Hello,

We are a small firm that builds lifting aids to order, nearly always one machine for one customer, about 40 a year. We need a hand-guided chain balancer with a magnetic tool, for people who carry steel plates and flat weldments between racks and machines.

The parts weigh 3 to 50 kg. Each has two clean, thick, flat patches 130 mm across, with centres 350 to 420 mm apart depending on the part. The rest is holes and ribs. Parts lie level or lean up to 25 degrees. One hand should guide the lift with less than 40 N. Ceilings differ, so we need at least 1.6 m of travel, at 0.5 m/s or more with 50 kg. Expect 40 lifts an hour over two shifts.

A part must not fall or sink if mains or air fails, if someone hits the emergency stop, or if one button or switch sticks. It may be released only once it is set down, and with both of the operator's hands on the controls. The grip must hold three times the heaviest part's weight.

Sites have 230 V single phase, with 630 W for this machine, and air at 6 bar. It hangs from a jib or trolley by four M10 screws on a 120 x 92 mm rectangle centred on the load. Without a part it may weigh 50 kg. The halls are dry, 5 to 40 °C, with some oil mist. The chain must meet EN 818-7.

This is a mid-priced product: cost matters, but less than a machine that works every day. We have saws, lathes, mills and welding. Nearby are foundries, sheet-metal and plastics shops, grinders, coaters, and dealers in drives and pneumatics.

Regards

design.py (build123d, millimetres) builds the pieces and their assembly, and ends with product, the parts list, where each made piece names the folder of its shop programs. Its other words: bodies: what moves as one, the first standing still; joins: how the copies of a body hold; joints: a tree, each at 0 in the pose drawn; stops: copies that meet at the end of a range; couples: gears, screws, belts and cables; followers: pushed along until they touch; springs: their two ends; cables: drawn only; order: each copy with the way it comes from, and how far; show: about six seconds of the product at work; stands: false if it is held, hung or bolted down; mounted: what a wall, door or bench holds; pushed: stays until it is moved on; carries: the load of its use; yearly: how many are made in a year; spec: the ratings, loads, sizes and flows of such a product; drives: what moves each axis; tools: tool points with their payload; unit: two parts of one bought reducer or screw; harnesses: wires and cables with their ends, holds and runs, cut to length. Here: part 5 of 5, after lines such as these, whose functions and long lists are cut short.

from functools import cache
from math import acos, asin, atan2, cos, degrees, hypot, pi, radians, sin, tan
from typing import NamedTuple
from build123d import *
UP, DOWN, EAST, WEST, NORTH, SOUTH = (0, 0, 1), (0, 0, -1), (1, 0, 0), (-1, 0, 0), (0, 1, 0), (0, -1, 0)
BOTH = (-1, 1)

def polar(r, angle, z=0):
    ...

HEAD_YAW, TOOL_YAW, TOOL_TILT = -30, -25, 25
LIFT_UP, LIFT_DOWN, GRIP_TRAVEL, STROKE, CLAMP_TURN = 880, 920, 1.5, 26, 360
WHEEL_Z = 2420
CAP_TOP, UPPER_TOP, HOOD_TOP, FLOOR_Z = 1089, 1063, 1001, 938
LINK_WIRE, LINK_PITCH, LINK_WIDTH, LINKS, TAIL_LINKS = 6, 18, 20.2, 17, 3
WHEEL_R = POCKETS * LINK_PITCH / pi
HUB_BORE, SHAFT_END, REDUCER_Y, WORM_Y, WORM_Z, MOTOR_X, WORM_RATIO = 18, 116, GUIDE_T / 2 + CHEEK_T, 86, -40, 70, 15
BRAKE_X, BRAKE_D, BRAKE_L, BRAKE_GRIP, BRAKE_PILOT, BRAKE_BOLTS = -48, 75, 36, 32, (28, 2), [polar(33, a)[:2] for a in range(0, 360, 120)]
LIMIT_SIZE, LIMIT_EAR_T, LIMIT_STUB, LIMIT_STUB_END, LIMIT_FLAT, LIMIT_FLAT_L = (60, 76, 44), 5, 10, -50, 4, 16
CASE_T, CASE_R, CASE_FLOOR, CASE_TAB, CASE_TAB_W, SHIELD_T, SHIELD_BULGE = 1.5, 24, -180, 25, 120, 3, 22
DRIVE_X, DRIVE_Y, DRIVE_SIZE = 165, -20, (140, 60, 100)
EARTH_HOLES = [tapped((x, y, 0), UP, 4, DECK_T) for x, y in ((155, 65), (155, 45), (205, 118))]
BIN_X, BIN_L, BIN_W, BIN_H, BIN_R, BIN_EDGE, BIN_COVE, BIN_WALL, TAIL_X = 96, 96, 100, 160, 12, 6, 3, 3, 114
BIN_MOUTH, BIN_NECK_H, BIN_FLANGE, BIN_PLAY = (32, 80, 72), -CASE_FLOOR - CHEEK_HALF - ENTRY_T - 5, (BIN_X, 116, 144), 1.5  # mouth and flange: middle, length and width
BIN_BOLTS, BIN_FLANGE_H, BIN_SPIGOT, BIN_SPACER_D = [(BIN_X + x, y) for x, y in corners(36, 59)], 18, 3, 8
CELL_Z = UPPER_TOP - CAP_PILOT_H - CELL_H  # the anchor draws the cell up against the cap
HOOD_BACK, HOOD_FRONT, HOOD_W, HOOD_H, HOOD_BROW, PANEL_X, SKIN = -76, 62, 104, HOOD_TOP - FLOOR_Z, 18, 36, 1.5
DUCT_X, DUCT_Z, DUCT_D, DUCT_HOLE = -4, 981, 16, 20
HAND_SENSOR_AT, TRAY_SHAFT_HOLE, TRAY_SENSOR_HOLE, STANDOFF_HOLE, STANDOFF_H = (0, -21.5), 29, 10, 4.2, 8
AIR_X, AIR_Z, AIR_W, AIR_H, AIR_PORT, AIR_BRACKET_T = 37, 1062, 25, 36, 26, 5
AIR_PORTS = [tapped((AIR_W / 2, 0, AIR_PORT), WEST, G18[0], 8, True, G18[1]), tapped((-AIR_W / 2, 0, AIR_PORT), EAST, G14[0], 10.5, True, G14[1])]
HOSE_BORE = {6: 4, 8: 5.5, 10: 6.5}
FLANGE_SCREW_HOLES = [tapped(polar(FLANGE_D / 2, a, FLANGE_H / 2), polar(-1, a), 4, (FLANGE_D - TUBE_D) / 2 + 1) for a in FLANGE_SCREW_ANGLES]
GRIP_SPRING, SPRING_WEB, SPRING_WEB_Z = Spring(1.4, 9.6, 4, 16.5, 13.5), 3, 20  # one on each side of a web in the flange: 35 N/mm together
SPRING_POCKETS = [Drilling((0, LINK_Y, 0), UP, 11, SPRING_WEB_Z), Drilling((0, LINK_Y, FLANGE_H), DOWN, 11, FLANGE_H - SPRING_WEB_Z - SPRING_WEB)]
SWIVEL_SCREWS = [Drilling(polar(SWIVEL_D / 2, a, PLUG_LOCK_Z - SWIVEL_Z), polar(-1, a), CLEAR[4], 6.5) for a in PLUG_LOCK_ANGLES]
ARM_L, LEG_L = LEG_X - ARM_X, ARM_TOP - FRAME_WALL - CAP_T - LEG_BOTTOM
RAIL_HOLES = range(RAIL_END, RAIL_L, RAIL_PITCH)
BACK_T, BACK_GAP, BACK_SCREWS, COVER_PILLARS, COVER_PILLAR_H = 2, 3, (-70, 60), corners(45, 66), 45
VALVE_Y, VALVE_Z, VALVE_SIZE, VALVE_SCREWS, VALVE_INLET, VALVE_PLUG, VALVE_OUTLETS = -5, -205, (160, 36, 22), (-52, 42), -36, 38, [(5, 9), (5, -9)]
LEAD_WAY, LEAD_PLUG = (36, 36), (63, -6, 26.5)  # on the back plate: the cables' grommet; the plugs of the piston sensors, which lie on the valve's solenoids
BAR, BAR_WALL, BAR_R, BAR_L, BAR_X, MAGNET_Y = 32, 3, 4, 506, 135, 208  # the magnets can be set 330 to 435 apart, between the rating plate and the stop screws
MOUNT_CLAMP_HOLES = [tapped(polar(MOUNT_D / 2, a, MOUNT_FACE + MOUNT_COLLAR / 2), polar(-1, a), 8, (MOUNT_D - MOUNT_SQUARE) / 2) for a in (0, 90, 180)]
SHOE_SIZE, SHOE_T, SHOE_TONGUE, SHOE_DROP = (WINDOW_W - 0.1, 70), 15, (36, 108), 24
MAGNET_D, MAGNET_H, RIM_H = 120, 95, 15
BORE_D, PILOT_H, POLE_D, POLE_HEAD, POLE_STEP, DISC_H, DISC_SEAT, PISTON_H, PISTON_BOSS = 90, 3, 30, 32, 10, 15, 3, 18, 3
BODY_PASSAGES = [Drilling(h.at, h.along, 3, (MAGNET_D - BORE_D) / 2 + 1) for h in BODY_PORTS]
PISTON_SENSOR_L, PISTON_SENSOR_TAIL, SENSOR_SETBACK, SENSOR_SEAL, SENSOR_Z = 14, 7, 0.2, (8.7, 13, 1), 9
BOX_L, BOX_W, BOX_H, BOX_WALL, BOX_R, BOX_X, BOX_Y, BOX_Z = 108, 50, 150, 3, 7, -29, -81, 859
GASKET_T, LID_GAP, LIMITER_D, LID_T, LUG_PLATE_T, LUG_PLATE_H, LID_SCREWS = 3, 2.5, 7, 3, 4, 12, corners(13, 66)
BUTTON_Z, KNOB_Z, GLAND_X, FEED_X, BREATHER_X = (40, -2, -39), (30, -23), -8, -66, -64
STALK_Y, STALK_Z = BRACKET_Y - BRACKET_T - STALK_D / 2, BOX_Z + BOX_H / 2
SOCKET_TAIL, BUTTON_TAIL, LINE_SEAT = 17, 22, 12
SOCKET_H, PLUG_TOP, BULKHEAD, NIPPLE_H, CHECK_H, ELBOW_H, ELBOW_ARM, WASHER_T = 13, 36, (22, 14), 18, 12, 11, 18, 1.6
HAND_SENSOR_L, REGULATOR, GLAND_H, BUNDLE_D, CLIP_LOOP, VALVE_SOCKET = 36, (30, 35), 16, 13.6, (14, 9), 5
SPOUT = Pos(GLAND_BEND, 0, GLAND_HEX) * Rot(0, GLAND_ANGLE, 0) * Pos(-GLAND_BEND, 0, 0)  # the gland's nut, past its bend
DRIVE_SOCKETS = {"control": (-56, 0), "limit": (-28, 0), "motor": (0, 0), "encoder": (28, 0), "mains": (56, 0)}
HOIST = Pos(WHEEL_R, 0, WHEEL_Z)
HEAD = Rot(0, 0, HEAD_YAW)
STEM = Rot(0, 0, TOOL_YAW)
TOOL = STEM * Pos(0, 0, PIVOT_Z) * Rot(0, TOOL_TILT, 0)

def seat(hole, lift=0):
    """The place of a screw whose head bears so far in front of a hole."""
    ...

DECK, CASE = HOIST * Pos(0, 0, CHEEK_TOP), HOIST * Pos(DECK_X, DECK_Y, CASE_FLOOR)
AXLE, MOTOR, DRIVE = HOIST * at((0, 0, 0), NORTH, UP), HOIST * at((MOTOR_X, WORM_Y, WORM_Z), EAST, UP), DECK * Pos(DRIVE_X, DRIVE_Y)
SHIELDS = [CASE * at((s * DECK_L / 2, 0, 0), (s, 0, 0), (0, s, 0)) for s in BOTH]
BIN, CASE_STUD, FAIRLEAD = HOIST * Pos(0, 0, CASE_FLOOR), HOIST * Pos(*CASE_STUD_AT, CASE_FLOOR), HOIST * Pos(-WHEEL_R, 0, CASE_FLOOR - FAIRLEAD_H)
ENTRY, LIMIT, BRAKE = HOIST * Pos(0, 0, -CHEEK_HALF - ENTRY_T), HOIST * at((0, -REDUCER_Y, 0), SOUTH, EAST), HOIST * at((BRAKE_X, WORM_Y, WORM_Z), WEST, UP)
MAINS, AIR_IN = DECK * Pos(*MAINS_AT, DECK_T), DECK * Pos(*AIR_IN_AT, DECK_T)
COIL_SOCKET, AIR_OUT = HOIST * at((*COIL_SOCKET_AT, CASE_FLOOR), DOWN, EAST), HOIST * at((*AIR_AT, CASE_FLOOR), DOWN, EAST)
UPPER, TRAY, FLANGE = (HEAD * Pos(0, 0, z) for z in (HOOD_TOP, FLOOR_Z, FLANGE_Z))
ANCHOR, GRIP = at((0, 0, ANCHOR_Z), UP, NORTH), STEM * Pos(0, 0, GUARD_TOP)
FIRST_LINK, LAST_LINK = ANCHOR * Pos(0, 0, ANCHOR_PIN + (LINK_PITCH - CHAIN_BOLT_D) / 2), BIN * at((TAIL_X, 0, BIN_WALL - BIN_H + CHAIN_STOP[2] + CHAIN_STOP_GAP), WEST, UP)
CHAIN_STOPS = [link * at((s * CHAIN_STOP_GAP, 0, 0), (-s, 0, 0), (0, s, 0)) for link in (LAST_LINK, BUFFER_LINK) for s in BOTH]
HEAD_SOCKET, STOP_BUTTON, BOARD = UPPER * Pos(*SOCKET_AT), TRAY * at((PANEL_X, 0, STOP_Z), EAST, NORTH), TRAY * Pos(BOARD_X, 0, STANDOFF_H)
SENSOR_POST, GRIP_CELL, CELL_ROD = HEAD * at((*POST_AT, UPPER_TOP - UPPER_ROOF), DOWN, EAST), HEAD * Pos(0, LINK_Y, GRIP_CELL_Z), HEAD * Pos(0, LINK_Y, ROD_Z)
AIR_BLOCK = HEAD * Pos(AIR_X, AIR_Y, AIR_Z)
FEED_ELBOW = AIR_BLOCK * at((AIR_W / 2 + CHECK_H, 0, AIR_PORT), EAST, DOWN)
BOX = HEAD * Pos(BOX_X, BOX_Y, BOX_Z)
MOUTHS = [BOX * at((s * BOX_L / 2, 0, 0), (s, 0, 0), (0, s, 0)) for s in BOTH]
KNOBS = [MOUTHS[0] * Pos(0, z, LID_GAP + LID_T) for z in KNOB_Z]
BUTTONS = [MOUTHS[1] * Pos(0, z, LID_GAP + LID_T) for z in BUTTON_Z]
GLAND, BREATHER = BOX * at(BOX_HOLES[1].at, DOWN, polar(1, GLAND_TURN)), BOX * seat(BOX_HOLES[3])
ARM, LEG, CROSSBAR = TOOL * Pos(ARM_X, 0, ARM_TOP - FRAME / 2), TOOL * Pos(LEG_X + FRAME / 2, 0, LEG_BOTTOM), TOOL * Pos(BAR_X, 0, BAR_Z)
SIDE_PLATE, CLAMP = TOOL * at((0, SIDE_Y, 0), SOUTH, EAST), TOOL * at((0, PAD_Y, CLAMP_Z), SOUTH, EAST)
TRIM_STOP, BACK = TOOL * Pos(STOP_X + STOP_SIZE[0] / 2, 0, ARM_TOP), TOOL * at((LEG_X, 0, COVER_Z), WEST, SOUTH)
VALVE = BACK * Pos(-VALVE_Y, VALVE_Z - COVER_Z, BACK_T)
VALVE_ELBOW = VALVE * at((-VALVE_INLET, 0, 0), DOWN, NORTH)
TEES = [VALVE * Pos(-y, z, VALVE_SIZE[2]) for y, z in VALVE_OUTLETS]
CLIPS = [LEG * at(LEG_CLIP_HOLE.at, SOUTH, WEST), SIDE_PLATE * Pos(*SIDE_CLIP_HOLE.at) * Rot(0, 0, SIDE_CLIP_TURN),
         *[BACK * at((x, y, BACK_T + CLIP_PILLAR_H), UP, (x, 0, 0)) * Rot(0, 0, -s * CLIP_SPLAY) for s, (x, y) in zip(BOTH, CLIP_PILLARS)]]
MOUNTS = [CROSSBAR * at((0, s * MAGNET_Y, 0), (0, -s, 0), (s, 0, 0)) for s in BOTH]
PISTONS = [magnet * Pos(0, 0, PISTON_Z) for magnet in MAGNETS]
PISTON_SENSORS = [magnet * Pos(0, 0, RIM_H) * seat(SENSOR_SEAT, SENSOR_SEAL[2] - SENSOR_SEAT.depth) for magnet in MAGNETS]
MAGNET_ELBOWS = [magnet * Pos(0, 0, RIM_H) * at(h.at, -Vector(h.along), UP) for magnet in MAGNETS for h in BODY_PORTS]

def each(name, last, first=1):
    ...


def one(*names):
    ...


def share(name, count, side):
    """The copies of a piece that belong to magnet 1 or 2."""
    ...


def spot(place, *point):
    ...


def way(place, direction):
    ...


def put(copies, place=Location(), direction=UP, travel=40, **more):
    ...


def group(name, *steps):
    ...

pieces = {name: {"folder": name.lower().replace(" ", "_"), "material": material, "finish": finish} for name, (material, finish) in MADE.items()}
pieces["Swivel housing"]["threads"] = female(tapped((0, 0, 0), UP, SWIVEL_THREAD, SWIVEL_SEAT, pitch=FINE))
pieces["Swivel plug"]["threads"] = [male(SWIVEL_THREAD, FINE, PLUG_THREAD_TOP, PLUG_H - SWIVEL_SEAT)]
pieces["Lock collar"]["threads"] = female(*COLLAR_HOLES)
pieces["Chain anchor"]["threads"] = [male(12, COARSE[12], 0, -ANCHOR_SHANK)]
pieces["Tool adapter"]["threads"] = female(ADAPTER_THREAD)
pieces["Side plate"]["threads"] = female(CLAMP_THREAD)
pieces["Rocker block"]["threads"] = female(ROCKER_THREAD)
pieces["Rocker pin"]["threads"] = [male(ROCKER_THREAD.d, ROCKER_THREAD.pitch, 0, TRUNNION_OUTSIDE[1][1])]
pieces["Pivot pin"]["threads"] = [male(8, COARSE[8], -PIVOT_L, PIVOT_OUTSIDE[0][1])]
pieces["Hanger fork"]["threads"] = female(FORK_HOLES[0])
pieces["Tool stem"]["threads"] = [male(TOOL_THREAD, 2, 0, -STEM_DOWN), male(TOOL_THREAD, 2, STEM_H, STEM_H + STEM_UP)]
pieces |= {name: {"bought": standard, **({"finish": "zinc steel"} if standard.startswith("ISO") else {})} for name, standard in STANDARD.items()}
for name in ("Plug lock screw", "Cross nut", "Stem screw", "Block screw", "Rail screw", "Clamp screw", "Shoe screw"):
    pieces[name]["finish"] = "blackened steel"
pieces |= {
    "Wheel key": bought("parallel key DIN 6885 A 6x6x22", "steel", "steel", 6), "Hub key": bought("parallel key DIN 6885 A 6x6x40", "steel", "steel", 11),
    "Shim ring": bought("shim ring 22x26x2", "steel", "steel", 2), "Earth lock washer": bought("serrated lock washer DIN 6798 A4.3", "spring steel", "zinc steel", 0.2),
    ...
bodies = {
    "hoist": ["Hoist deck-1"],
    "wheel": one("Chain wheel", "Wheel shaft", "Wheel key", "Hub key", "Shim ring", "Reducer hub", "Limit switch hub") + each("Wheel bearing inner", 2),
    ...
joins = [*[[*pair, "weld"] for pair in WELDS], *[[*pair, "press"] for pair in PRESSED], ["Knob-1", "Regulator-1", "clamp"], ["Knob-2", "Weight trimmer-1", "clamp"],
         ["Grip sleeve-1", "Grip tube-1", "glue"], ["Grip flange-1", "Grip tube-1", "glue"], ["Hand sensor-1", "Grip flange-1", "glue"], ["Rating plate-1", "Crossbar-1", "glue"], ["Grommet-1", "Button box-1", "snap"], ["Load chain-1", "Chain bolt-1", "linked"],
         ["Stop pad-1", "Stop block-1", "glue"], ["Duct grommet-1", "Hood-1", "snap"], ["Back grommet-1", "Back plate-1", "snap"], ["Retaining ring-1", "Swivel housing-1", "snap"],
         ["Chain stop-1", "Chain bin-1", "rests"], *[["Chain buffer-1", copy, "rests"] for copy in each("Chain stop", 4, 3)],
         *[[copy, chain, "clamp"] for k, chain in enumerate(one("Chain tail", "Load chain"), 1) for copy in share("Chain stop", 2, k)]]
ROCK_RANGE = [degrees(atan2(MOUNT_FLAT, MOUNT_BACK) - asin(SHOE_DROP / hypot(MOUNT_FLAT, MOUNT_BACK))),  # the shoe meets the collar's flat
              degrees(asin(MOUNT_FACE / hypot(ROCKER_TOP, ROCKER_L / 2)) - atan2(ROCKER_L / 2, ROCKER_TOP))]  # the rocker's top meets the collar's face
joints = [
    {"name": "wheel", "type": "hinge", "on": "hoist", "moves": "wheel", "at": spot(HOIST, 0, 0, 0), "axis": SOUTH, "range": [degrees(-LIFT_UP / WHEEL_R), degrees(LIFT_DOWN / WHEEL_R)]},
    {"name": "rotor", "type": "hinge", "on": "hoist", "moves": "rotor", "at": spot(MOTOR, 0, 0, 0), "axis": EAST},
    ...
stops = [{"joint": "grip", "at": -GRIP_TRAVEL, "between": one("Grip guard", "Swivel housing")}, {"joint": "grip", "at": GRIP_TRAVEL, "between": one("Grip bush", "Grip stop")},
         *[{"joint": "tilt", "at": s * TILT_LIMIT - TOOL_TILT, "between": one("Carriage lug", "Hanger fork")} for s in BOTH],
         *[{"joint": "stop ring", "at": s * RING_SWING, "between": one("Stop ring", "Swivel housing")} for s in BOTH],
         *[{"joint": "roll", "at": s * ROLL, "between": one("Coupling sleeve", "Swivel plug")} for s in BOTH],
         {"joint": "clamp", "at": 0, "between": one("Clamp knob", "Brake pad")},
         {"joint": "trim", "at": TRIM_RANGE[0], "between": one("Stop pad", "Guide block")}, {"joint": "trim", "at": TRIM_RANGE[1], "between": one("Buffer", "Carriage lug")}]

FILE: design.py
# Lift: 2.4 Nm x 15 x 0.8 and 200 rpm at the wheel, which gives 1000 N and 0.6 m/s on the chain. Chain, head, tool and payload ask 780 N; the clutch slips at 1260 N, and the brake holds 1570 N.
# Pistons: 6 bar on a 90 mm bore, against 1.8 kN to pull the discs off the poles. Each magnet holds about 1.4 kN on clean, thick plate, and about 10 N when off: parts weigh 3 to 50 kg.
drives = [{"joint": "wheel", "by": one("Motor stator", "Motor rotor"), "rated": 28.7, "peak": 36, "speed": 1200, "brake": True}]
magnet_steps = []
for side, mount in enumerate(MOUNTS, 1):
    rocker_, body_, plate_, piston_ = (f"{name}-{side}" for name in ("Rocker block", "Magnet body", "Pole plate", "Piston"))
    bodies[f"magnet {side}"] = [rocker_, body_, plate_, f"Magnet shoe-{side}", f"Plate seal-{side}", f"Guide pin-{side}", f"Piston sensor-{side}", f"Sensor seal-{side}",
                                *share("Rocker pin", 2, side), *share("Shoe screw", 4, side), *share("Pole", 4, side), *share("Plate screw", 6, side), *share("Elbow", 2, side)]
    bodies[f"piston {side}"] = [piston_, f"Disc cage-{side}", f"Cage screw-{side}", f"Piston seal-{side}", f"Guide band-{side}", *share("Magnet disc", 4, side)]
    joins += [*[[bush, f"Mount sleeve-{side}", "press"] for bush in share("Rocker bush", 2, side)], *[[copy, plate_, "glue"] for copy in share("Pole", 4, side)],
              [f"Guide pin-{side}", plate_, "glue"], *[[disc, piston_, "glue"] for disc in share("Magnet disc", 4, side)]]
    joints += [{"name": f"rocker {side}", "type": "hinge", "on": "frame", "moves": f"magnet {side}", "at": spot(mount, 0, 0, 0), "axis": way(mount, EAST), "range": ROCK_RANGE, "holds_by": "load"},
               {"name": f"piston {side}", "type": "slide", "on": f"magnet {side}", "moves": f"piston {side}", "at": spot(PISTONS[side - 1], 0, 0, PISTON_H / 2), "axis": way(TOOL, DOWN), "range": [0, STROKE]}]
    stops += [{"joint": f"piston {side}", "at": 0, "between": [piston_, body_]}, {"joint": f"piston {side}", "at": STROKE, "between": [f"Disc cage-{side}", plate_]},
              *[{"joint": f"rocker {side}", "at": angle, "between": [copy, f"Mount sleeve-{side}"]} for angle, copy in zip(ROCK_RANGE, (f"Magnet shoe-{side}", rocker_))]]
    drives += [{"joint": f"piston {side}", "by": [body_, piston_], "rated": 3400, "peak": 3800, "speed": 40}]
    magnet_steps += [
        group(f"rocker {side}", put(f"Magnet shoe-{side}"), put(rocker_, TOOL)),
        group(f"sleeve {side}", put(f"Mount sleeve-{side}"), *[put(bush, mount, (s, 0, 0)) for s, bush in zip(BOTH, share("Rocker bush", 2, side))]),
        group(f"piston {side}", put(piston_), put(f"Disc cage-{side}", TOOL, DOWN), put(f"Cage screw-{side}", TOOL, DOWN),
              # Two opposite discs go in north face out, the other two south face out; a pole tester must read N, S, N, S round the piston before the epoxy sets.
              *[put(share("Magnet disc", 4, side)[k::2], TOOL, DOWN) for k in (0, 1)], put(f"Guide band-{side}", TOOL, DOWN), put(f"Piston seal-{side}", TOOL)),
        group(f"poles {side}", put(plate_), put([*share("Pole", 4, side), f"Guide pin-{side}"], TOOL), put(f"Plate seal-{side}", TOOL)),
        group(f"magnet {side}", put(body_), put(f"@piston {side}", TOOL, DOWN, 80), put(f"@poles {side}", TOOL, DOWN), put(share("Plate screw", 6, side), TOOL, DOWN),
              *[put(f"{name}-{side}", PISTON_SENSORS[side - 1]) for name in ("Sensor seal", "Piston sensor")],
              *[put(copy, place) for copy, place in zip(share("Elbow", 2, side), MAGNET_ELBOWS[2 * side - 2:])], put(f"@rocker {side}", TOOL), put(share("Shoe screw", 4, side), TOOL, UP, 90),
              put(f"@sleeve {side}", mount, UP, 90), *[put(copy, mount, (s, 0, 0)) for s, copy in zip(BOTH, share("Rocker pin", 2, side))]),
    ]

BIN_SLANT = (BIN_MOUTH[0] - BIN_X, 0, BIN_NECK_H - BIN_SPIGOT)
order = [
    put("Hoist deck-1"), put("Bearing cheek-2", direction=DOWN), put(each("Cheek screw", 4, 3)),
    group("axle", put("Wheel shaft-1"), put(one("Wheel key")), put("Chain wheel-1", AXLE, DOWN, 60), put("Shim ring-1", AXLE, DOWN),
          put(one("Wheel bearing inner", "Wheel bearing outer"), AXLE, DOWN), put(["Wheel bearing inner-2", "Wheel bearing outer-2"], AXLE, UP, 110), put("Hub key-1")),
    put("@axle", AXLE, DOWN, 180), put(each("Guide spacer", 4), AXLE, DOWN), put("Chain guide-2", AXLE, DOWN, 90), put("Chain stripper-1", direction=DOWN, travel=50), put(each("Stripper pin", 2), AXLE, DOWN),
    put("Chain guide-1", AXLE, DOWN, 90), put("Bearing cheek-1", AXLE, DOWN, 60), put(each("Cheek screw", 2)), put("Entry plate-1", direction=DOWN), put(each("Entry screw", 4), direction=DOWN),
    put(one("Reducer case", "Reducer hub", "Reducer worm"), AXLE, UP, 120), put(each("Tie bolt", 4), AXLE, DOWN, 120),
    put(one("Motor stator", "Motor rotor"), MOTOR, UP, 220), put(each("Motor screw", 4), MOTOR, UP, 200), put(one("Brake body", "Brake disc"), BRAKE), put(each("Brake screw", 3), BRAKE, UP, 50),
    put(one("Limit switch", "Limit switch hub"), LIMIT), put(each("Limit screw", 2), LIMIT, UP, 60), put("Servo drive-1", direction=DOWN, travel=160), put(each("Drive screw", 4)),
    put(one("Mains inlet", "Bulkhead union")), put(each("Panel nut", 2), direction=DOWN, travel=20), *[put(each(name, 3), direction=DOWN, travel=20) for name in ("Earth lock washer", "Earth screw")],
    group("case", put("Hoist case-1"), *[put(share("Clinch nut", 2, k), place, DOWN, 10) for k, place in enumerate(SHIELDS, 1)], put(each("Clinch nut", 8, 5)), put(["Signal socket-1", "Bulkhead union-2"], direction=DOWN),
          put(each("Panel nut", 4, 3)), put("Fairlead-1", direction=DOWN), put(each("Fairlead screw", 3), direction=DOWN), put(each("Fairlead nut", 3)),
          put("Chain pipe-1"), put("Earth stud-1", direction=DOWN), put("Earth lock washer-4"), put("Earth nut-1")),
    # The chain is run up through the bin's window, over the wheel and down the pipe just before the case is raised
    put("@case", direction=DOWN, travel=270), {"put": ["Load chain-1"], "in_place": "threaded"}, put("Chain buffer-1", direction=DOWN, travel=210),
    *[put(f"{name}-{k}", CHAIN_STOPS[k - 1], DOWN) for name in ("Chain stop", "Chain stop screw") for k in (3, 4)],
    *[put(share(name, 3, k), direction=side) for k, side in enumerate((SOUTH, NORTH), 1) for name in ("Cover lock washer", "Case screw")],
    *[step for k, place in enumerate(SHIELDS, 1) for step in (put(f"Hoist shield-{k}", place), put(share("Cover lock washer", 2, k + 3), place),
                                                              put(share("Shield screw", 2, k) + share("Shield screw", 2, k + 2), place))],
    group("tail", put("Chain stop-1"), put("Chain tail-1"), put("Chain stop-2"), put("Chain stop screw-1", direction=DOWN), put("Chain stop screw-2")),
    group("bin", put("Chain bin-1"), {"put": ["@tail"], "path": [[0, 0, BIN_H - 20], [1.3 * v for v in BIN_SLANT]]}),
    {"put": ["@bin"], "path": [[0, 0, -BIN_SPIGOT], [-1.1 * v for v in BIN_SLANT]]}, *[put(each(name, 4), direction=DOWN) for name in ("Bin spacer", "Bin washer", "Bin screw")],
    # The load column is tightened on the bench, shoulder to shoulder: 40 Nm on the flats of anchor, cell and shaft.
    group("column", put("Top cap-1"), put("Neck ring-1", direction=DOWN), put("Chain anchor-1", travel=50), put("Weighing cell-1", direction=DOWN), put("Load shaft-1", direction=DOWN), put("Grip stop-1", HEAD, WEST)),
    group("force link", put("Grip cell-1"), put("Rod end-1"), put("Grip cell rod-1", direction=DOWN), put("Sensor post-1", HEAD, EAST), put("Rod end screw-1", HEAD, WEST)),
    group("air inlet", put("Air block-1"), put("Hose nipple-1", HEAD, WEST), put("Check valve-1", HEAD, EAST), put("Elbow-5", HEAD, EAST), put("Air bracket-1", HEAD, SOUTH), put(each("Air block screw", 2), HEAD, SOUTH)),
    group("hood", put("Hood-1"), put("Signal socket-2"), put("Panel nut-5", direction=DOWN, travel=70), put("Duct grommet-1", HEAD, SOUTH)),
    group("drawer", put("Board drawer-1"), put(each("Board standoff", 4), direction=DOWN), put("Head board-1", travel=70), put(each("Board screw", 4), travel=70)),
    group("tray", put("Tray-1"), put(each("Roller stud", 2), HEAD, EAST), *[put(each(name, 2), HEAD, WEST) for name in ("Roller spacer", "Key roller", "Roller nut")],
          put("Stop button-1", STOP_BUTTON), put("Ring nut-6", STOP_BUTTON, DOWN, 25)),
    group("box", put("Button box-1"), *[put(share("Box lug", 2, k), mouth) for k, mouth in enumerate(MOUTHS, 1)], put("Box stalk-1"), put("Stalk cap-1"), put("Bracket plate-1", HEAD, NORTH),
          put("Bundle gland-1", GLAND), put("Breather-1", BREATHER), *[{"put": [f"Gland nut-{k}"], "path": [[0, 0, 20], way(HEAD, (x, 0, 0))]} for k, x in ((1, 70), (2, -70))], put("Grommet-1", HEAD, NORTH)),
    group("lid", put("Box lid-1"), put(one("Regulator", "Weight trimmer"), HEAD, EAST), put(each("Ring nut", 2), HEAD, WEST), put(each("Knob", 2), HEAD, WEST)),
    group("panel", put("Button panel-1"), put(["Lamp-1", *each("Push button", 2)], HEAD, EAST), put(each("Ring nut", 5, 3), HEAD, WEST)),
    group("grip", put("Grip tube-1"), put("Ball bushing-1", direction=DOWN, travel=50), put("Ball bushing-2", travel=50), put("Grip guard-1", direction=DOWN), put("Grip bush-1"),
          put("Bush pin-1", STEM, EAST), put("Grip sleeve-1", travel=290), put("Reflector-1"), put("Grip flange-1"), put("Key pin-1"),
          *[put(copy, FLANGE * seat(h)) for copy, h in zip(each("Flange screw", 2), FLANGE_SCREW_HOLES)], put("Hand sensor-1"), put("Grip spring-2")),
    group("head", put("Upper housing-1"), put("@force link", direction=DOWN, travel=70), put("Upper post screw-1"), put("@column", travel=460), put(each("Cap screw", 4), direction=DOWN, travel=150),
          put("@air inlet", HEAD, NORTH), put(each("Air block screw", 4, 3), HEAD, NORTH),
          put("@hood", direction=DOWN, travel=410), put(each("Head pillar", 4), direction=DOWN, travel=80),
          put(each("Bracket spacer", 2), HEAD, SOUTH), put("@box", HEAD, SOUTH), put(each("Bracket screw", 2), HEAD, SOUTH, 60),
          put("@tray", direction=DOWN, travel=400), put(each("Tray screw", 4, 3), direction=DOWN),
          *[step for k, (mouth, lid) in enumerate(zip(MOUTHS, ("@lid", "@panel")), 1) for step in (put(f"Box gasket-{k}", mouth), put(share("Gasket limiter", 4, k), mouth),
                                                                                                        put(lid, mouth, UP, 60), put(share("Lid screw", 4, k), mouth))],
          put("@grip", direction=DOWN, travel=340), put("Grip spring-1", direction=DOWN), put("Spring screw-1", direction=DOWN, travel=50), put("@drawer", HEAD, WEST, 70), put(each("Tray screw", 2), direction=DOWN),
          put("Stop pin-1", STEM, NORTH), group("swivel", put("Swivel housing-1"), put("Stop ring-1"), put("Retaining ring-1")), put("@swivel", direction=DOWN, travel=50), put("Support washer-1", direction=DOWN),
          *[put([f"Swivel bearing inner-{k}", f"Swivel bearing outer-{k}"], direction=DOWN) for k in (2, 1)], put("Castle nut-1", direction=DOWN), put("Shaft pin-1", STEM, WEST),
          group("plug", put("Swivel plug-1"), put("Roll bush-1", STEM, EAST)), put("@plug", direction=DOWN), *[put(f"Plug lock screw-{k}", STEM * seat(h)) for k, h in enumerate(SWIVEL_SCREWS, 1)],
          put("Coupling sleeve-1", direction=DOWN), put("Cross bolt-1", STEM, WEST, 60), put("Cross nut-1", STEM, EAST)),
    put("@head", direction=DOWN), put("Chain bolt-1", ANCHOR, WEST), put("Chain nut-1", ANCHOR, EAST),
    put("Cable plug-1"), put("Cable plug-2", direction=DOWN),  # the plugs are moulded on the cord, and screwed on once it is wound round the chain
    *[{"put": [copy], "in_place": "wound"} for copy in one("Coiled cord", "Coiled hose")],
    *magnet_steps,
    group("carriage", put("Carriage lug-1"), put("Side plate-1", TOOL, SOUTH), put("Pivot bush-1", TOOL, NORTH), put("Brake pad-1", CLAMP, DOWN)),
    group("arm", put("Arm-1"), put("Nut bar-1", TOOL, WEST, ARM_L + 10)),
    group("handle", put("Handle strap-1"), put("Handle-1", TOOL, EAST)),
    group("crossbar", put("Crossbar-1"), put("Weld nut-3", TOOL, SOUTH), put("Weld nut-4", TOOL, NORTH),
          put(each("Crush sleeve", 2), TOOL, WEST), put("Bar cap-1", TOOL, SOUTH), put("Bar cap-2", TOOL, NORTH), put("Rating plate-1", TOOL)),
    group("valve plate", put("Back plate-1"), put("Back grommet-1", BACK, DOWN), put("Valve-1", BACK), put(each("Valve screw", 2), BACK, DOWN), put("Valve elbow-1", BACK, DOWN), put(each("Tee", 2), BACK),
          put(each("Cover pillar", 4) + each("Clip pillar", 2), BACK), put(each("Pillar screw", 6), BACK, DOWN), *[put(each(name, 4, 3), BACK) for name in ("Bundle clip", "Clip screw")]),
    group("hanger", put("Hanger fork-1"), put("Tool stem-1"), put("Stem shim-1"), put("Tool adapter-1"), put("Stem screw-1", STEM, SOUTH), put("Stem screw-2", STEM, NORTH)),
    group("tool", put("Leg-1"), put("Weld nut-1", TOOL, DOWN), put("Weld nut-2", TOOL),
          put("Leg cap-1", TOOL, DOWN), put("Leg cap-2", TOOL), put("@arm", TOOL, WEST), put("Foot tube-1", TOOL, WEST), put(one("End plate", "Saddle"), TOOL, WEST), put("Stop block-1", TOOL),
          put("Brake strip-1", TOOL, SOUTH), put(each("Strip screw", 2), TOOL, SOUTH), put("Stop pad-1", TOOL, WEST, 15), put(one("Guide rail", "Guide block"), TOOL, UP, 70),
          put(["Rail screw-1", *each("Rail screw", len(RAIL_HOLES), 3)], TOOL), put("Rail screw-2", TOOL, aside={"Guide block-1": way(TOOL, (80, 0, 0))}), put("Buffer-1", TOOL, EAST, 15),
          put("@carriage", TOOL, UP, 80), put(each("Block screw", 4), TOOL, UP, 50), put("Clamp knob-1", CLAMP),
          put("@handle", TOOL, EAST), put(each("Handle screw", 2), TOOL, EAST), put("@valve plate", BACK), put(each("Back screw", 2), BACK, UP, 60),
          put(each("Bundle clip", 2), TOOL, SOUTH), put(each("Clip screw", 2), TOOL, SOUTH), put("@crossbar", TOOL, WEST, 50), put(each("Bar bolt", 2), TOOL, WEST, 60), put(each("Bar nut", 2), TOOL, EAST, 25),
          *[step for side, mount in enumerate(MOUNTS, 1) for step in (put(f"@magnet {side}", mount, DOWN, 130), *[put(copy, mount * seat(h)) for copy, h in zip(share("Clamp screw", 3, side), MOUNT_CLAMP_HOLES)])],
          put(each("Bar stop screw", 2), TOOL), put("@hanger", travel=60), put("Pivot pin-1", TOOL, SOUTH, 60), put("Pivot washer-1", TOOL, NORTH), put("Pivot nut-1", TOOL, NORTH)),
    put("Lock collar-1", direction=DOWN), put("@tool", direction=DOWN),
    *[put(f"{name}-{k}", STEM, (s, 0, 0), 50) for name in ("Lock screw", "Lock nut") for k, s in enumerate(BOTH, 1)],
    put("Valve cover-1", BACK, UP, 100), put(each("Cover screw", 4), BACK),  # once the tool line is plugged in
]


# ==== Wiring and hoses

def end(copy, by, place, point, out=UP, row=None, **more):
    return {"on": copy, "by": by, "at": spot(place, *point), "out": way(place, out), **({"row": way(place, row)} if row else {}), **more}


def mouth(copy, place, side=1):
    """Where a hose leaves an elbow or a tee."""
    return end(copy, "fitting", place, (side * ELBOW_ARM, 0, ELBOW_H), (side, 0, 0))


def header(ref):
    return {"board": "Head board-1", "ref": ref}


def hold(place, point, along, **by):
    return {**by, "at": spot(place, *point), "along": way(place, along)}


def clipped(k, along, **more):
    return hold(CLIPS[k - 1], (CLIP_LOOP[0], 0, CLIP_LOOP[1]), along, by=f"Bundle clip-{k}", **more)


def led(place, *points):
    return [spot(place, *point) for point in points]


def hose(d, colour, start="a", stop="b"):
    return {"kind": f"{colour} PU hose {d}x{HOSE_BORE[d]}", "d": d, "from": start, "to": stop}


def cable(kind, d, cores, start="a", stop="b", first=1, pins=None):
    """Its cores leave from pin "first" on, and arrive at the pins named, or at 1, 2, 3."""
    pins = pins or range(1, len(cores) + 1)
    return {"kind": kind, "d": d, "from": start, "to": stop, "cores": [[net, str(first + k), str(pin), colour, amps] for k, (pin, (net, colour, amps)) in enumerate(zip(pins, cores))]}


def wires(size, cores, start="a", stop="b", first=1):
    return [[net, f"{start}.{pin}", f"{stop}.{pin + first - 1}", f"{size} {colour}", amps] for pin, (net, colour, amps) in enumerate(cores, 1)]


def line(name, after, start, stop, via, cover=None, **carries):
    return {"name": name, "after": after, "ends": {"a": start, "b": stop}, "runs": [{"via": ["a", *via, "b"], **({"cover": cover} if cover else {})}], **carries}


def drive_plug(socket, by):
    return end("Servo drive-1", by, DRIVE, (*DRIVE_SOCKETS[socket], -DRIVE_SIZE[2] - 2), DOWN, NORTH)


def sensor_plug(s, out, **more):
    x, y, z = LEAD_PLUG
    return end("Valve-1", "M8 3", BACK, (-VALVE_Y - s * x, y, z), out, keyed="by the leads' lengths", **more)


def sensor_cable(side, start, stop, pins):
    """It arrives at an M8 plug, pinned to IEC 60947-5-2."""
    cores = zip(pins, (1, 3, 4), [("VFUSED", "brown", 0.01), ("GND", "blue", 0.01), (f"PISTON{side}", "black", 0)])
    return {"kind": "3x0.14 robot cable", "d": 3.2, "from": start, "to": stop, "cores": [[net, str(a), str(b), colour, amps] for a, b, (net, colour, amps) in cores]}


HOIST_LINE = [("+24V", "brown", 0.3), ("GND", "blue", 0.3), ("CANH", "yellow", 0.03), ("CANL", "green", 0.03),
              ("STOP1A", "white", 0.02), ("STOP1B", "grey", 0.02), ("STOP2A", "pink", 0.02), ("STOP2B", "red", 0.02)]
BRIDGE, ENCODER_SUPPLY = [("+3V3", "red", 0.01), ("GND", "black", 0.01)], [("+5V", "red", 0.15), ("0V", "black", 0.15)]
harnesses = [
    {"name": "Mains", "after": "Earth screw-2",
     "ends": {"inlet": end("Mains inlet-1", "lead", MAINS, (0, 0, -SOCKET_TAIL), DOWN, EAST, pitch=3.2), "drive": {**drive_plug("mains", "pluggable 5.08 3"), "fitted_in_place": True},
              **{f"stud{k}": end(f"Earth screw-{k}", "ring M4", DECK, h.at, EAST, DOWN) for k, h in enumerate(EARTH_HOLES[:2], 1)}},
     "holds": {"y": hold(DECK, (205, 35, -45), (0, -1, -1))},
     "runs": [["inlet", 70, "y"], ["stud1", 80, "y"], ["stud2", 65, "y"], {"via": ["y", 160, *led(DECK, (220, 24, -110), (220, 4, -140)), "drive"], "cover": "sleeve"}],
     "wires": [["L", "inlet.1", "drive.1", "1.5 mm2 brown 600 V", 4], ["N", "inlet.2", "drive.2", "1.5 mm2 blue 600 V", 4],
               ["PE", "inlet.3", "stud1.1", "1.5 mm2 green-yellow"], ["PE", "stud2.1", "drive.3", "1.5 mm2 green-yellow"]]},

    line("Case earth", "@case", end("Earth screw-3", "ring M4", DECK, EARTH_HOLES[2].at, EAST, DOWN), end("Earth stud-1", "ring M4", CASE_STUD, (0, 0, CASE_T), EAST, UP),
         [275, *led(DECK, (240, 115, -50), (240, 98, -190))], wires=wires("1.5 mm2", [("PE", "green-yellow", 0)])),
    line("Motor cable", "Drive screw-4", end("Motor stator-1", "lead", MOTOR, (-40, 0, 80), WEST), drive_plug("motor", "pluggable 5.08 4"), [225, *led(DECK, (153, 70, -195), (163, 0, -190))],
         cables=[cable("4x0.75 screened servo cable, 600 V", 8, [("U", "brown", 4), ("V", "black", 4), ("W", "grey", 4), ("PE", "green-yellow", 0)])]),
    line("Encoder cable", "Drive screw-4", end("Motor stator-1", "lead", MOTOR, (-30, 0, 118), WEST), drive_plug("encoder", "D-sub 9"), [200, *led(DECK, (190, 70, -185), (193, 0, -195))],
         cables=[cable("4x0.25 screened twisted-pair cable", 5.2, [*ENCODER_SUPPLY, ("DATA+", "blue", 0.02), ("DATA-", "violet", 0.02)])]),
    line("Limit cable", "Drive screw-4", end("Limit switch-1", "lead", LIMIT, (15, -LIMIT_SIZE[1] / 2, 30), SOUTH), drive_plug("limit", "RJ45"), [220, *led(DECK, (45, -66, -160), (110, -45, -180))],
         cables=[cable("8x0.14 screened twisted-pair cable", 5.5, [("UPPER_A", "brown", 0.01), ("UPPER_B", "white", 0.01), ("LOWER_A", "green", 0.01), ("LOWER_B", "yellow", 0.01),
                                                                   ("HEIGHT+", "blue", 0.02), ("HEIGHT-", "violet", 0.02), *ENCODER_SUPPLY], pins=(1, 2, 3, 6, 4, 5, 7, 8))]),
    {"name": "Control lead", "after": "@case",
     "ends": {"a": end("Signal socket-1", "lead", COIL_SOCKET, (0, 0, -SOCKET_TAIL), DOWN, pitch=1.5), "b": drive_plug("control", "pluggable 3.81 10"), "brake": end("Brake body-1", "lead", BRAKE, (-BRAKE_D / 2, 0, 22), WEST, pitch=1.5)},
     "holds": {"mount": hold(HOIST, (0, WORM_Y, -70), EAST, by="tape", on="Reducer case-1")},
     "runs": [["a", 260, *led(DECK, (0, 60, -178), (70, 60, -172), (108, 15, -155)), "b"], ["brake", 95, *led(DECK, (-50, WORM_Y, -160)), "mount", 225, *led(DECK, (70, 72, -152), (108, 30, -145)), "b"]],
     "cables": [cable("8x0.25 twisted-pair cable", 6.5, HOIST_LINE), cable("2x0.25 cable", 3.8, [("BRAKE+", "red", 0.5), ("BRAKE-", "white", 0.5)], "brake", pins=(9, 10))]},
    line("Riser hose", "@case", end("Bulkhead union-1", "fitting", AIR_IN, (0, 0, -BULKHEAD[0]), DOWN), end("Bulkhead union-2", "fitting", AIR_OUT, (0, 0, -BULKHEAD[0]), DOWN), [245], cables=[hose(10, "blue")]),
    line("Feed tube", "Lid screw-8", mouth("Elbow-5", FEED_ELBOW), end("Regulator-1", "fitting", BOX, (FEED_X - BOX_X, REGULATOR[0] / 2, KNOB_Z[0]), NORTH),
         [112, "pad", 222, *led(TRAY, (-22, 59, 14), (-46, 52, -16), (-64, -5, -46))], holds={"pad": hold(TRAY, (12, HOOD_W / 2 + 3.2, 48), (-1, 0, -0.9), by="tape", on="Hood-1")}, cables=[hose(6, "light blue")]),
    line("Socket leads", "@hood", end("Signal socket-2", "lead", HEAD_SOCKET, (0, 0, -SOCKET_TAIL), DOWN, EAST, pitch=1.1), header("J1"),
         [130, *led(TRAY, (-56, -12, 32), (-54, 16, 36), (-62, 14, 52), (-67, -6, 46))], wires=wires("AWG26", HOIST_LINE)),
    line("Stop leads", "Ring nut-6", end("Stop button-1", "solder", STOP_BUTTON, (-10.5, 0, -14), WEST, NORTH, pitch=1.8), header("J2"), [140, *led(TRAY, (8, -16, 40), (-24, -15, 56), (-48, -15, 44), (-32, -17, 34))],
         wires=wires("AWG26", [*HOIST_LINE[4:], ("VFUSED", "brown", 0.1), ("VSAFE", "orange", 0.1)])),
    line("Weighing leads", "@hood", end("Weighing cell-1", "lead", HEAD, (-13.5, 0, CELL_Z + 8), DOWN, NORTH, pitch=1), header("J3"), [135, *led(TRAY, (-28, 2, 58), (-50, 6, 46), (-30, 4, 36))], "twisted",
         wires=wires("AWG28", [*BRIDGE, ("WEIGH_P", "green", 0), ("WEIGH_N", "white", 0), ("GND", "yellow", 0)])),
    line("Grip cell leads", "@hood", end("Grip cell-1", "lead", GRIP_CELL, (-7.5, 0, 7), WEST, NORTH, pitch=1), header("J4"), [115, *led(TRAY, (-40, 24, 54), (-54, 22, 42), (-28, 20, 36))], "twisted",
         wires=wires("AWG28", [*BRIDGE, ("FORCE_P", "green", 0), ("FORCE_N", "white", 0)])),
    line("Hand sensor leads", "Spring screw-1", end("Hand sensor-1", "lead", FLANGE, (*HAND_SENSOR_AT, HAND_SENSOR_L + 1), UP, EAST, pitch=1), header("J5"), [135, *led(TRAY, (-4, -22, 34), (-24, -10, 54), (-48, -8, 46), (-32, -10, 34))],
         wires=wires("AWG28", [("VFUSED", "brown", 0.02), ("GND", "blue", 0.02), ("HAND", "black", 0)])),
    {"name": "Box loom", "after": "Bracket screw-2",
     "ends": {"b": header("J6"), "lamp": end("Lamp-1", "solder", BUTTONS[0], (4, 0, -BUTTON_TAIL), DOWN, NORTH, pitch=4), "trim": end("Weight trimmer-1", "screw", KNOBS[1], (0, 0, -BUTTON_TAIL), DOWN, EAST, pitch=4),
              **{name: end(f"Push button-{k}", "solder", BUTTONS[k], (4, 0, -BUTTON_TAIL), DOWN, NORTH, pitch=3.5) for k, name in enumerate(("grip", "release"), 1)}},
     "holds": {"y": hold(BOX, (DUCT_X - BOX_X, 12, 62), DOWN)},
     "runs": [{"via": ["b", 175, *led(TRAY, (-58, -42, 30), (-60, -45, 44), (-38, -45, 48), (-16, -43, 41), (DUCT_X, -56, 41), (DUCT_X, STALK_Y + 2, 22)), "y"], "cover": "braid"},
              ["y", 70, *led(BOX, (8, 14, 52)), "lamp"], ["y", 105, *led(BOX, (0, 16, 20)), "grip"], ["y", 140, *led(BOX, (0, 16, -15)), "release"], ["y", 185, *led(BOX, (10, 16, -10), (-5, 10, -55)), "trim"]],
     "wires": [*wires("AWG26", [("GRIP", "green", 0), ("GND", "black", 0)], "grip"), *wires("AWG26", [("RELEASE", "yellow", 0), ("GND", "black", 0)], "release", first=3),
               *wires("AWG26", [("VFUSED", "red", 0.02), ("LAMP", "orange", 0.02)], "lamp", first=5), *wires("AWG26", [("+3V3", "violet", 0), ("TRIM", "white", 0), ("GND", "black", 0)], "trim", first=7),
               ["VSAFE", "grip.3", "b.10", "AWG26 brown", 0.1], ["VBOTH", "grip.4", "release.3", "AWG26 grey", 0.1], ["VRELEASE", "release.4", "b.11", "AWG26 blue", 0.1]]},
    {"name": "Tool line", "after": "Bracket screw-2",
     "ends": {"a": {**header("J7"), "fitted_in_place": True}, "b": end("Valve-1", "M12 4", VALVE, (-VALVE_PLUG, VALVE_SIZE[1] / 2 + VALVE_SOCKET, VALVE_SIZE[2] / 2), NORTH, after="Lock nut-2"),
              "air": end("Regulator-1", "fitting", KNOBS[0], (0, 0, -LID_T - REGULATOR[1]), DOWN, after="@lid"), "valve": {**mouth("Valve elbow-1", VALVE_ELBOW), "after": "Lock nut-2"},
              **{f"piston{k}": sensor_plug(s, NORTH, mates=f"Magnet line {k}.plug", after="Lock nut-2") for k, s in enumerate(BOTH, 1)}},
     "holds": {"gland": hold(GLAND * SPOUT, (0, 0, GLAND_H / 2), UP, by="Bundle gland-1"), "knee": clipped(2, SOUTH, after="Lock nut-2"), "clip": clipped(1, NORTH, after="Lock nut-2"),
               "y": hold(BACK, (*LEAD_WAY, BACK_T), (0, -1, 3))},
     "runs": [["a", 360, *led(TRAY, (-46, -12, 46), (-30, -4, 52), (-14, -24, 50), (DUCT_X, -54, 46), (DUCT_X, STALK_Y - 2, 22), (DUCT_X, STALK_Y - 2, -15)), "gland"], ["air", 160, "gland"],
              {"via": ["gland", 412, *led(Location(), (-8, -105, 710), (-5, -135, 640), (-25, -125, 575), (-42, -75, 510)), "knee", 318, *led(TOOL, (50, -40, -34), (110, -32, -14), (180, -28, -12)), "clip"], "cover": "spiral"},
              {"via": ["clip", 92, "valve"], "cover": "spiral"}, ["clip", 51, "y"], ["y", 105, *led(BACK, (15, 42, 24), (-15, 58, 16)), "b"],
              ["y", 70, *led(BACK, (42, 40, 24), (56, 42, 32)), "piston1"], ["y", 140, *led(BACK, (15, 36, 32), (-45, 42, 32)), "piston2"]],
     "cables": [cable("3x0.25 robot cable", 4, [("COIL_OFF", "white", 0.1), ("GND", "blue", 0.1), ("COIL_ON", "black", 0.1)], pins=(2, 3, 4)), hose(8, "black", "air", "valve"),  # ISO 20401: coil 12, common, coil 14
                *[sensor_cable(k, "a", f"piston{k}", range(3 * k + 1, 3 * k + 4)) for k in (1, 2)]]},
]
# Each magnet's two hoses and its sensor's lead leave the cover in one wrap. They are cut to suit the spacing at which the magnets are set.
for side, s, length, fork in ((1, -1, 98, (177, -142, -302)), (2, 1, 154, (203, 188, -302))):
    tees, elbows = each("Tee", 2), share("Elbow", 2, side)
    harnesses.append({
        "name": f"Magnet line {side}", "after": "Bar stop screw-2",
        "ends": {**{f"tee{k}": mouth(tees[k], TEES[k], -s) for k in (0, 1)}, **{f"port{k}": mouth(elbows[k], MAGNET_ELBOWS[2 * side - 2 + k]) for k in (0, 1)},
                 "plug": sensor_plug(s, SOUTH, mates=f"Tool line.piston{side}"), "sensor": end(f"Piston sensor-{side}", "lead", PISTON_SENSORS[side - 1], (0, 0, PISTON_SENSOR_TAIL))},
        "holds": {"clip": clipped(side + 2, (0, s, 0)), "y": hold(TOOL, fork, (0, 3 * s, -4))},
        "runs": [["tee0", 80, "clip"], ["tee1", 68, "clip"], ["plug", 39, "clip"], {"via": ["clip", length, "y"], "cover": "spiral"}, ["y", 29, "port0"], ["y", 85, "port1"], ["y", 125, "sensor"]],
        "cables": [*[hose(6, "black", f"tee{k}", f"port{k}") for k in (0, 1)], sensor_cable(side, "sensor", "plug", (1, 2, 3))]})

LEVEL = -BAR_X  # the trim that brings the pivot over the magnets
product = {
    "name": "Chain balancer with a twin-magnet tool",
    "yearly": 40,
    "pieces": pieces, "bodies": bodies, "joins": joins, "joints": joints, "stops": stops, "drives": drives, "order": order, "harnesses": harnesses,
    "couples": [{"follows": "rotor", "drive": "wheel", "ratio": WORM_RATIO, "between": one("Reducer worm", "Reducer hub"), "unit": True},
                {"follows": "lift", "drive": "wheel", "ratio": radians(WHEEL_R), "drum": "Chain wheel-1"}],
    "followers": [{"joint": "stop ring", "between": one("Stop ring", "Stop pin"), "pushed": True}],
    # The two coils are a cord and a hose, heat-set to stretch with the lift; they carry current and air, and no load
    "springs": [*[{"copy": copy, "from": ["head", [0, 0, z]], "to": ["hoist", [0, 0, WHEEL_Z + CASE_FLOOR - drop]]}
                  for copy, z, drop in (("Coiled cord-1", HOOD_TOP + PLUG_TOP, PLUG_TOP), ("Coiled hose-1", AIR_Z + AIR_PORT, BULKHEAD[1]))],
                *[{"copy": copy, "from": ["grip", spot(FLANGE * seat(h), 0, 0, -h.depth)], "to": ["head", spot(FLANGE * seat(h), 0, 0, GRIP_SPRING.fitted - h.depth)]} for copy, h in zip(each("Grip spring", 2), SPRING_POCKETS)]],
    # Rails: 230 V 4 A from the mains inlet to the fused servo drive; 24 V 1 A from the drive, down the coiled cord to the head board (0.5 A fuse); 3.3 V 1 A from U5; 5 V from the drive for both encoders.
    # Motor: the drive's bridge, by the motor cable. Its encoder: the encoder cable. Brake: the drive's brake output, by the control lead. Both limit cams and the height encoder: the drive's second feedback socket, by the limit cable.
    # Stop button: two channels through J2, J1 and the coiled cord to the drive's safe torque off, which drops the brake; its third contact cuts the supply of both valve coils. Speed demand: CAN in the same cord.
    # Weighing cell: J3, U2. Grip cell: J4, U3. Hand sensor: J5. Buttons, trimmer and lamp (Q1): J6, box loom. Valve coils (Q4, Q5) and piston sensors: J7, tool line.
    # The release coil is fed through both buttons in series, and Q5 closes only once the weighing cell finds the part set down. The hoist lifts a part only while both sensors find their pistons down.
    # A piston sensor conducts only then, so a broken lead reads as not gripped; one that still conducts after a release is a fault, and bars the next lift.
    # Air, 6 bar: bulkhead, riser, coiled hose, check valve, feed tube, regulator, tool line, valve, magnets. The magnets keep their load without air or current.
    "cables": [{"d": 9, "finish": "zinc steel", "through": [["hoist", spot(LAST_LINK, 0, 0, (TAIL_LINKS - 0.5) * LINK_PITCH), UP], ["hoist", spot(BIN, BIN_X - BIN_L / 2 + 12, 0, -10), UP], ["hoist", spot(ENTRY, WHEEL_R, 0, -5), UP],
                                                            *[["hoist", spot(HOIST * Rot(90, 0, 0), *polar(WHEEL_R, a)), way(Rot(90, 0, 0), polar(1, a + 90))] for a in range(0, 181, 45)],
                                                            ["head", spot(FIRST_LINK, 0, 0, (LINKS - 0.5) * LINK_PITCH), DOWN]]}],
    "tools": [{"on": "Crossbar-1", "at": spot(CROSSBAR, 0, 0, -SHOE_DROP - SHOE_T - MAGNET_H), "payload_kg": 50}],
    "carries": [{"on": each("Pole plate", 2), "newtons": 490}],
    "stands": False, "mounted": ["Hoist deck-1"],  # four M10 bolts hang the deck from a jib or a rail's trolley
    "show": [{"move": {"clamp": CLAMP_TURN}, "seconds": 0.4}, {"move": {"trim": LEVEL, "tilt": -TOOL_TILT}, "seconds": 1}, {"move": {"clamp": 0}, "seconds": 0.4},
             {"move": {"grip": -GRIP_TRAVEL, "wheel": 70}, "seconds": 0.4}, {"move": {"grip": 0, "piston 1": STROKE, "piston 2": STROKE, "rocker 1": 3, "rocker 2": 3}, "seconds": 0.7},
             {"move": {"grip": GRIP_TRAVEL, "wheel": -1690, "roll": 4}, "seconds": 1.8}, {"move": {"grip": 0, "swivel": 160}, "seconds": 1},
             {"move": {"grip": -GRIP_TRAVEL, "wheel": 0, "roll": 0}, "seconds": 1.5}, {"move": {"grip": 0, "piston 1": 0, "piston 2": 0, "rocker 1": 0, "rocker 2": 0}, "seconds": 0.7}],
    "spec": {"grams": 42000, "volts": 230, "watts": 630,
             "flows": [{"of": "air", "bar": 6, "bore": 3, "in": spot(AIR_BLOCK * seat(AIR_PORTS[1]), 0, 0, 3), "out": spot(FEED_ELBOW, ELBOW_ARM - 2, 0, ELBOW_H)},
                       *[{"of": "air", "bar": 6, "bore": 2, "in": spot(place, ELBOW_ARM - 2, 0, ELBOW_H), "out": spot(place, 0, 0, -BODY_PASSAGES[0].depth)} for place in MAGNET_ELBOWS[:2]]],
             "loads": [{"in": copy, "bar": 6} for copy in each("Magnet body", 2)]},
}
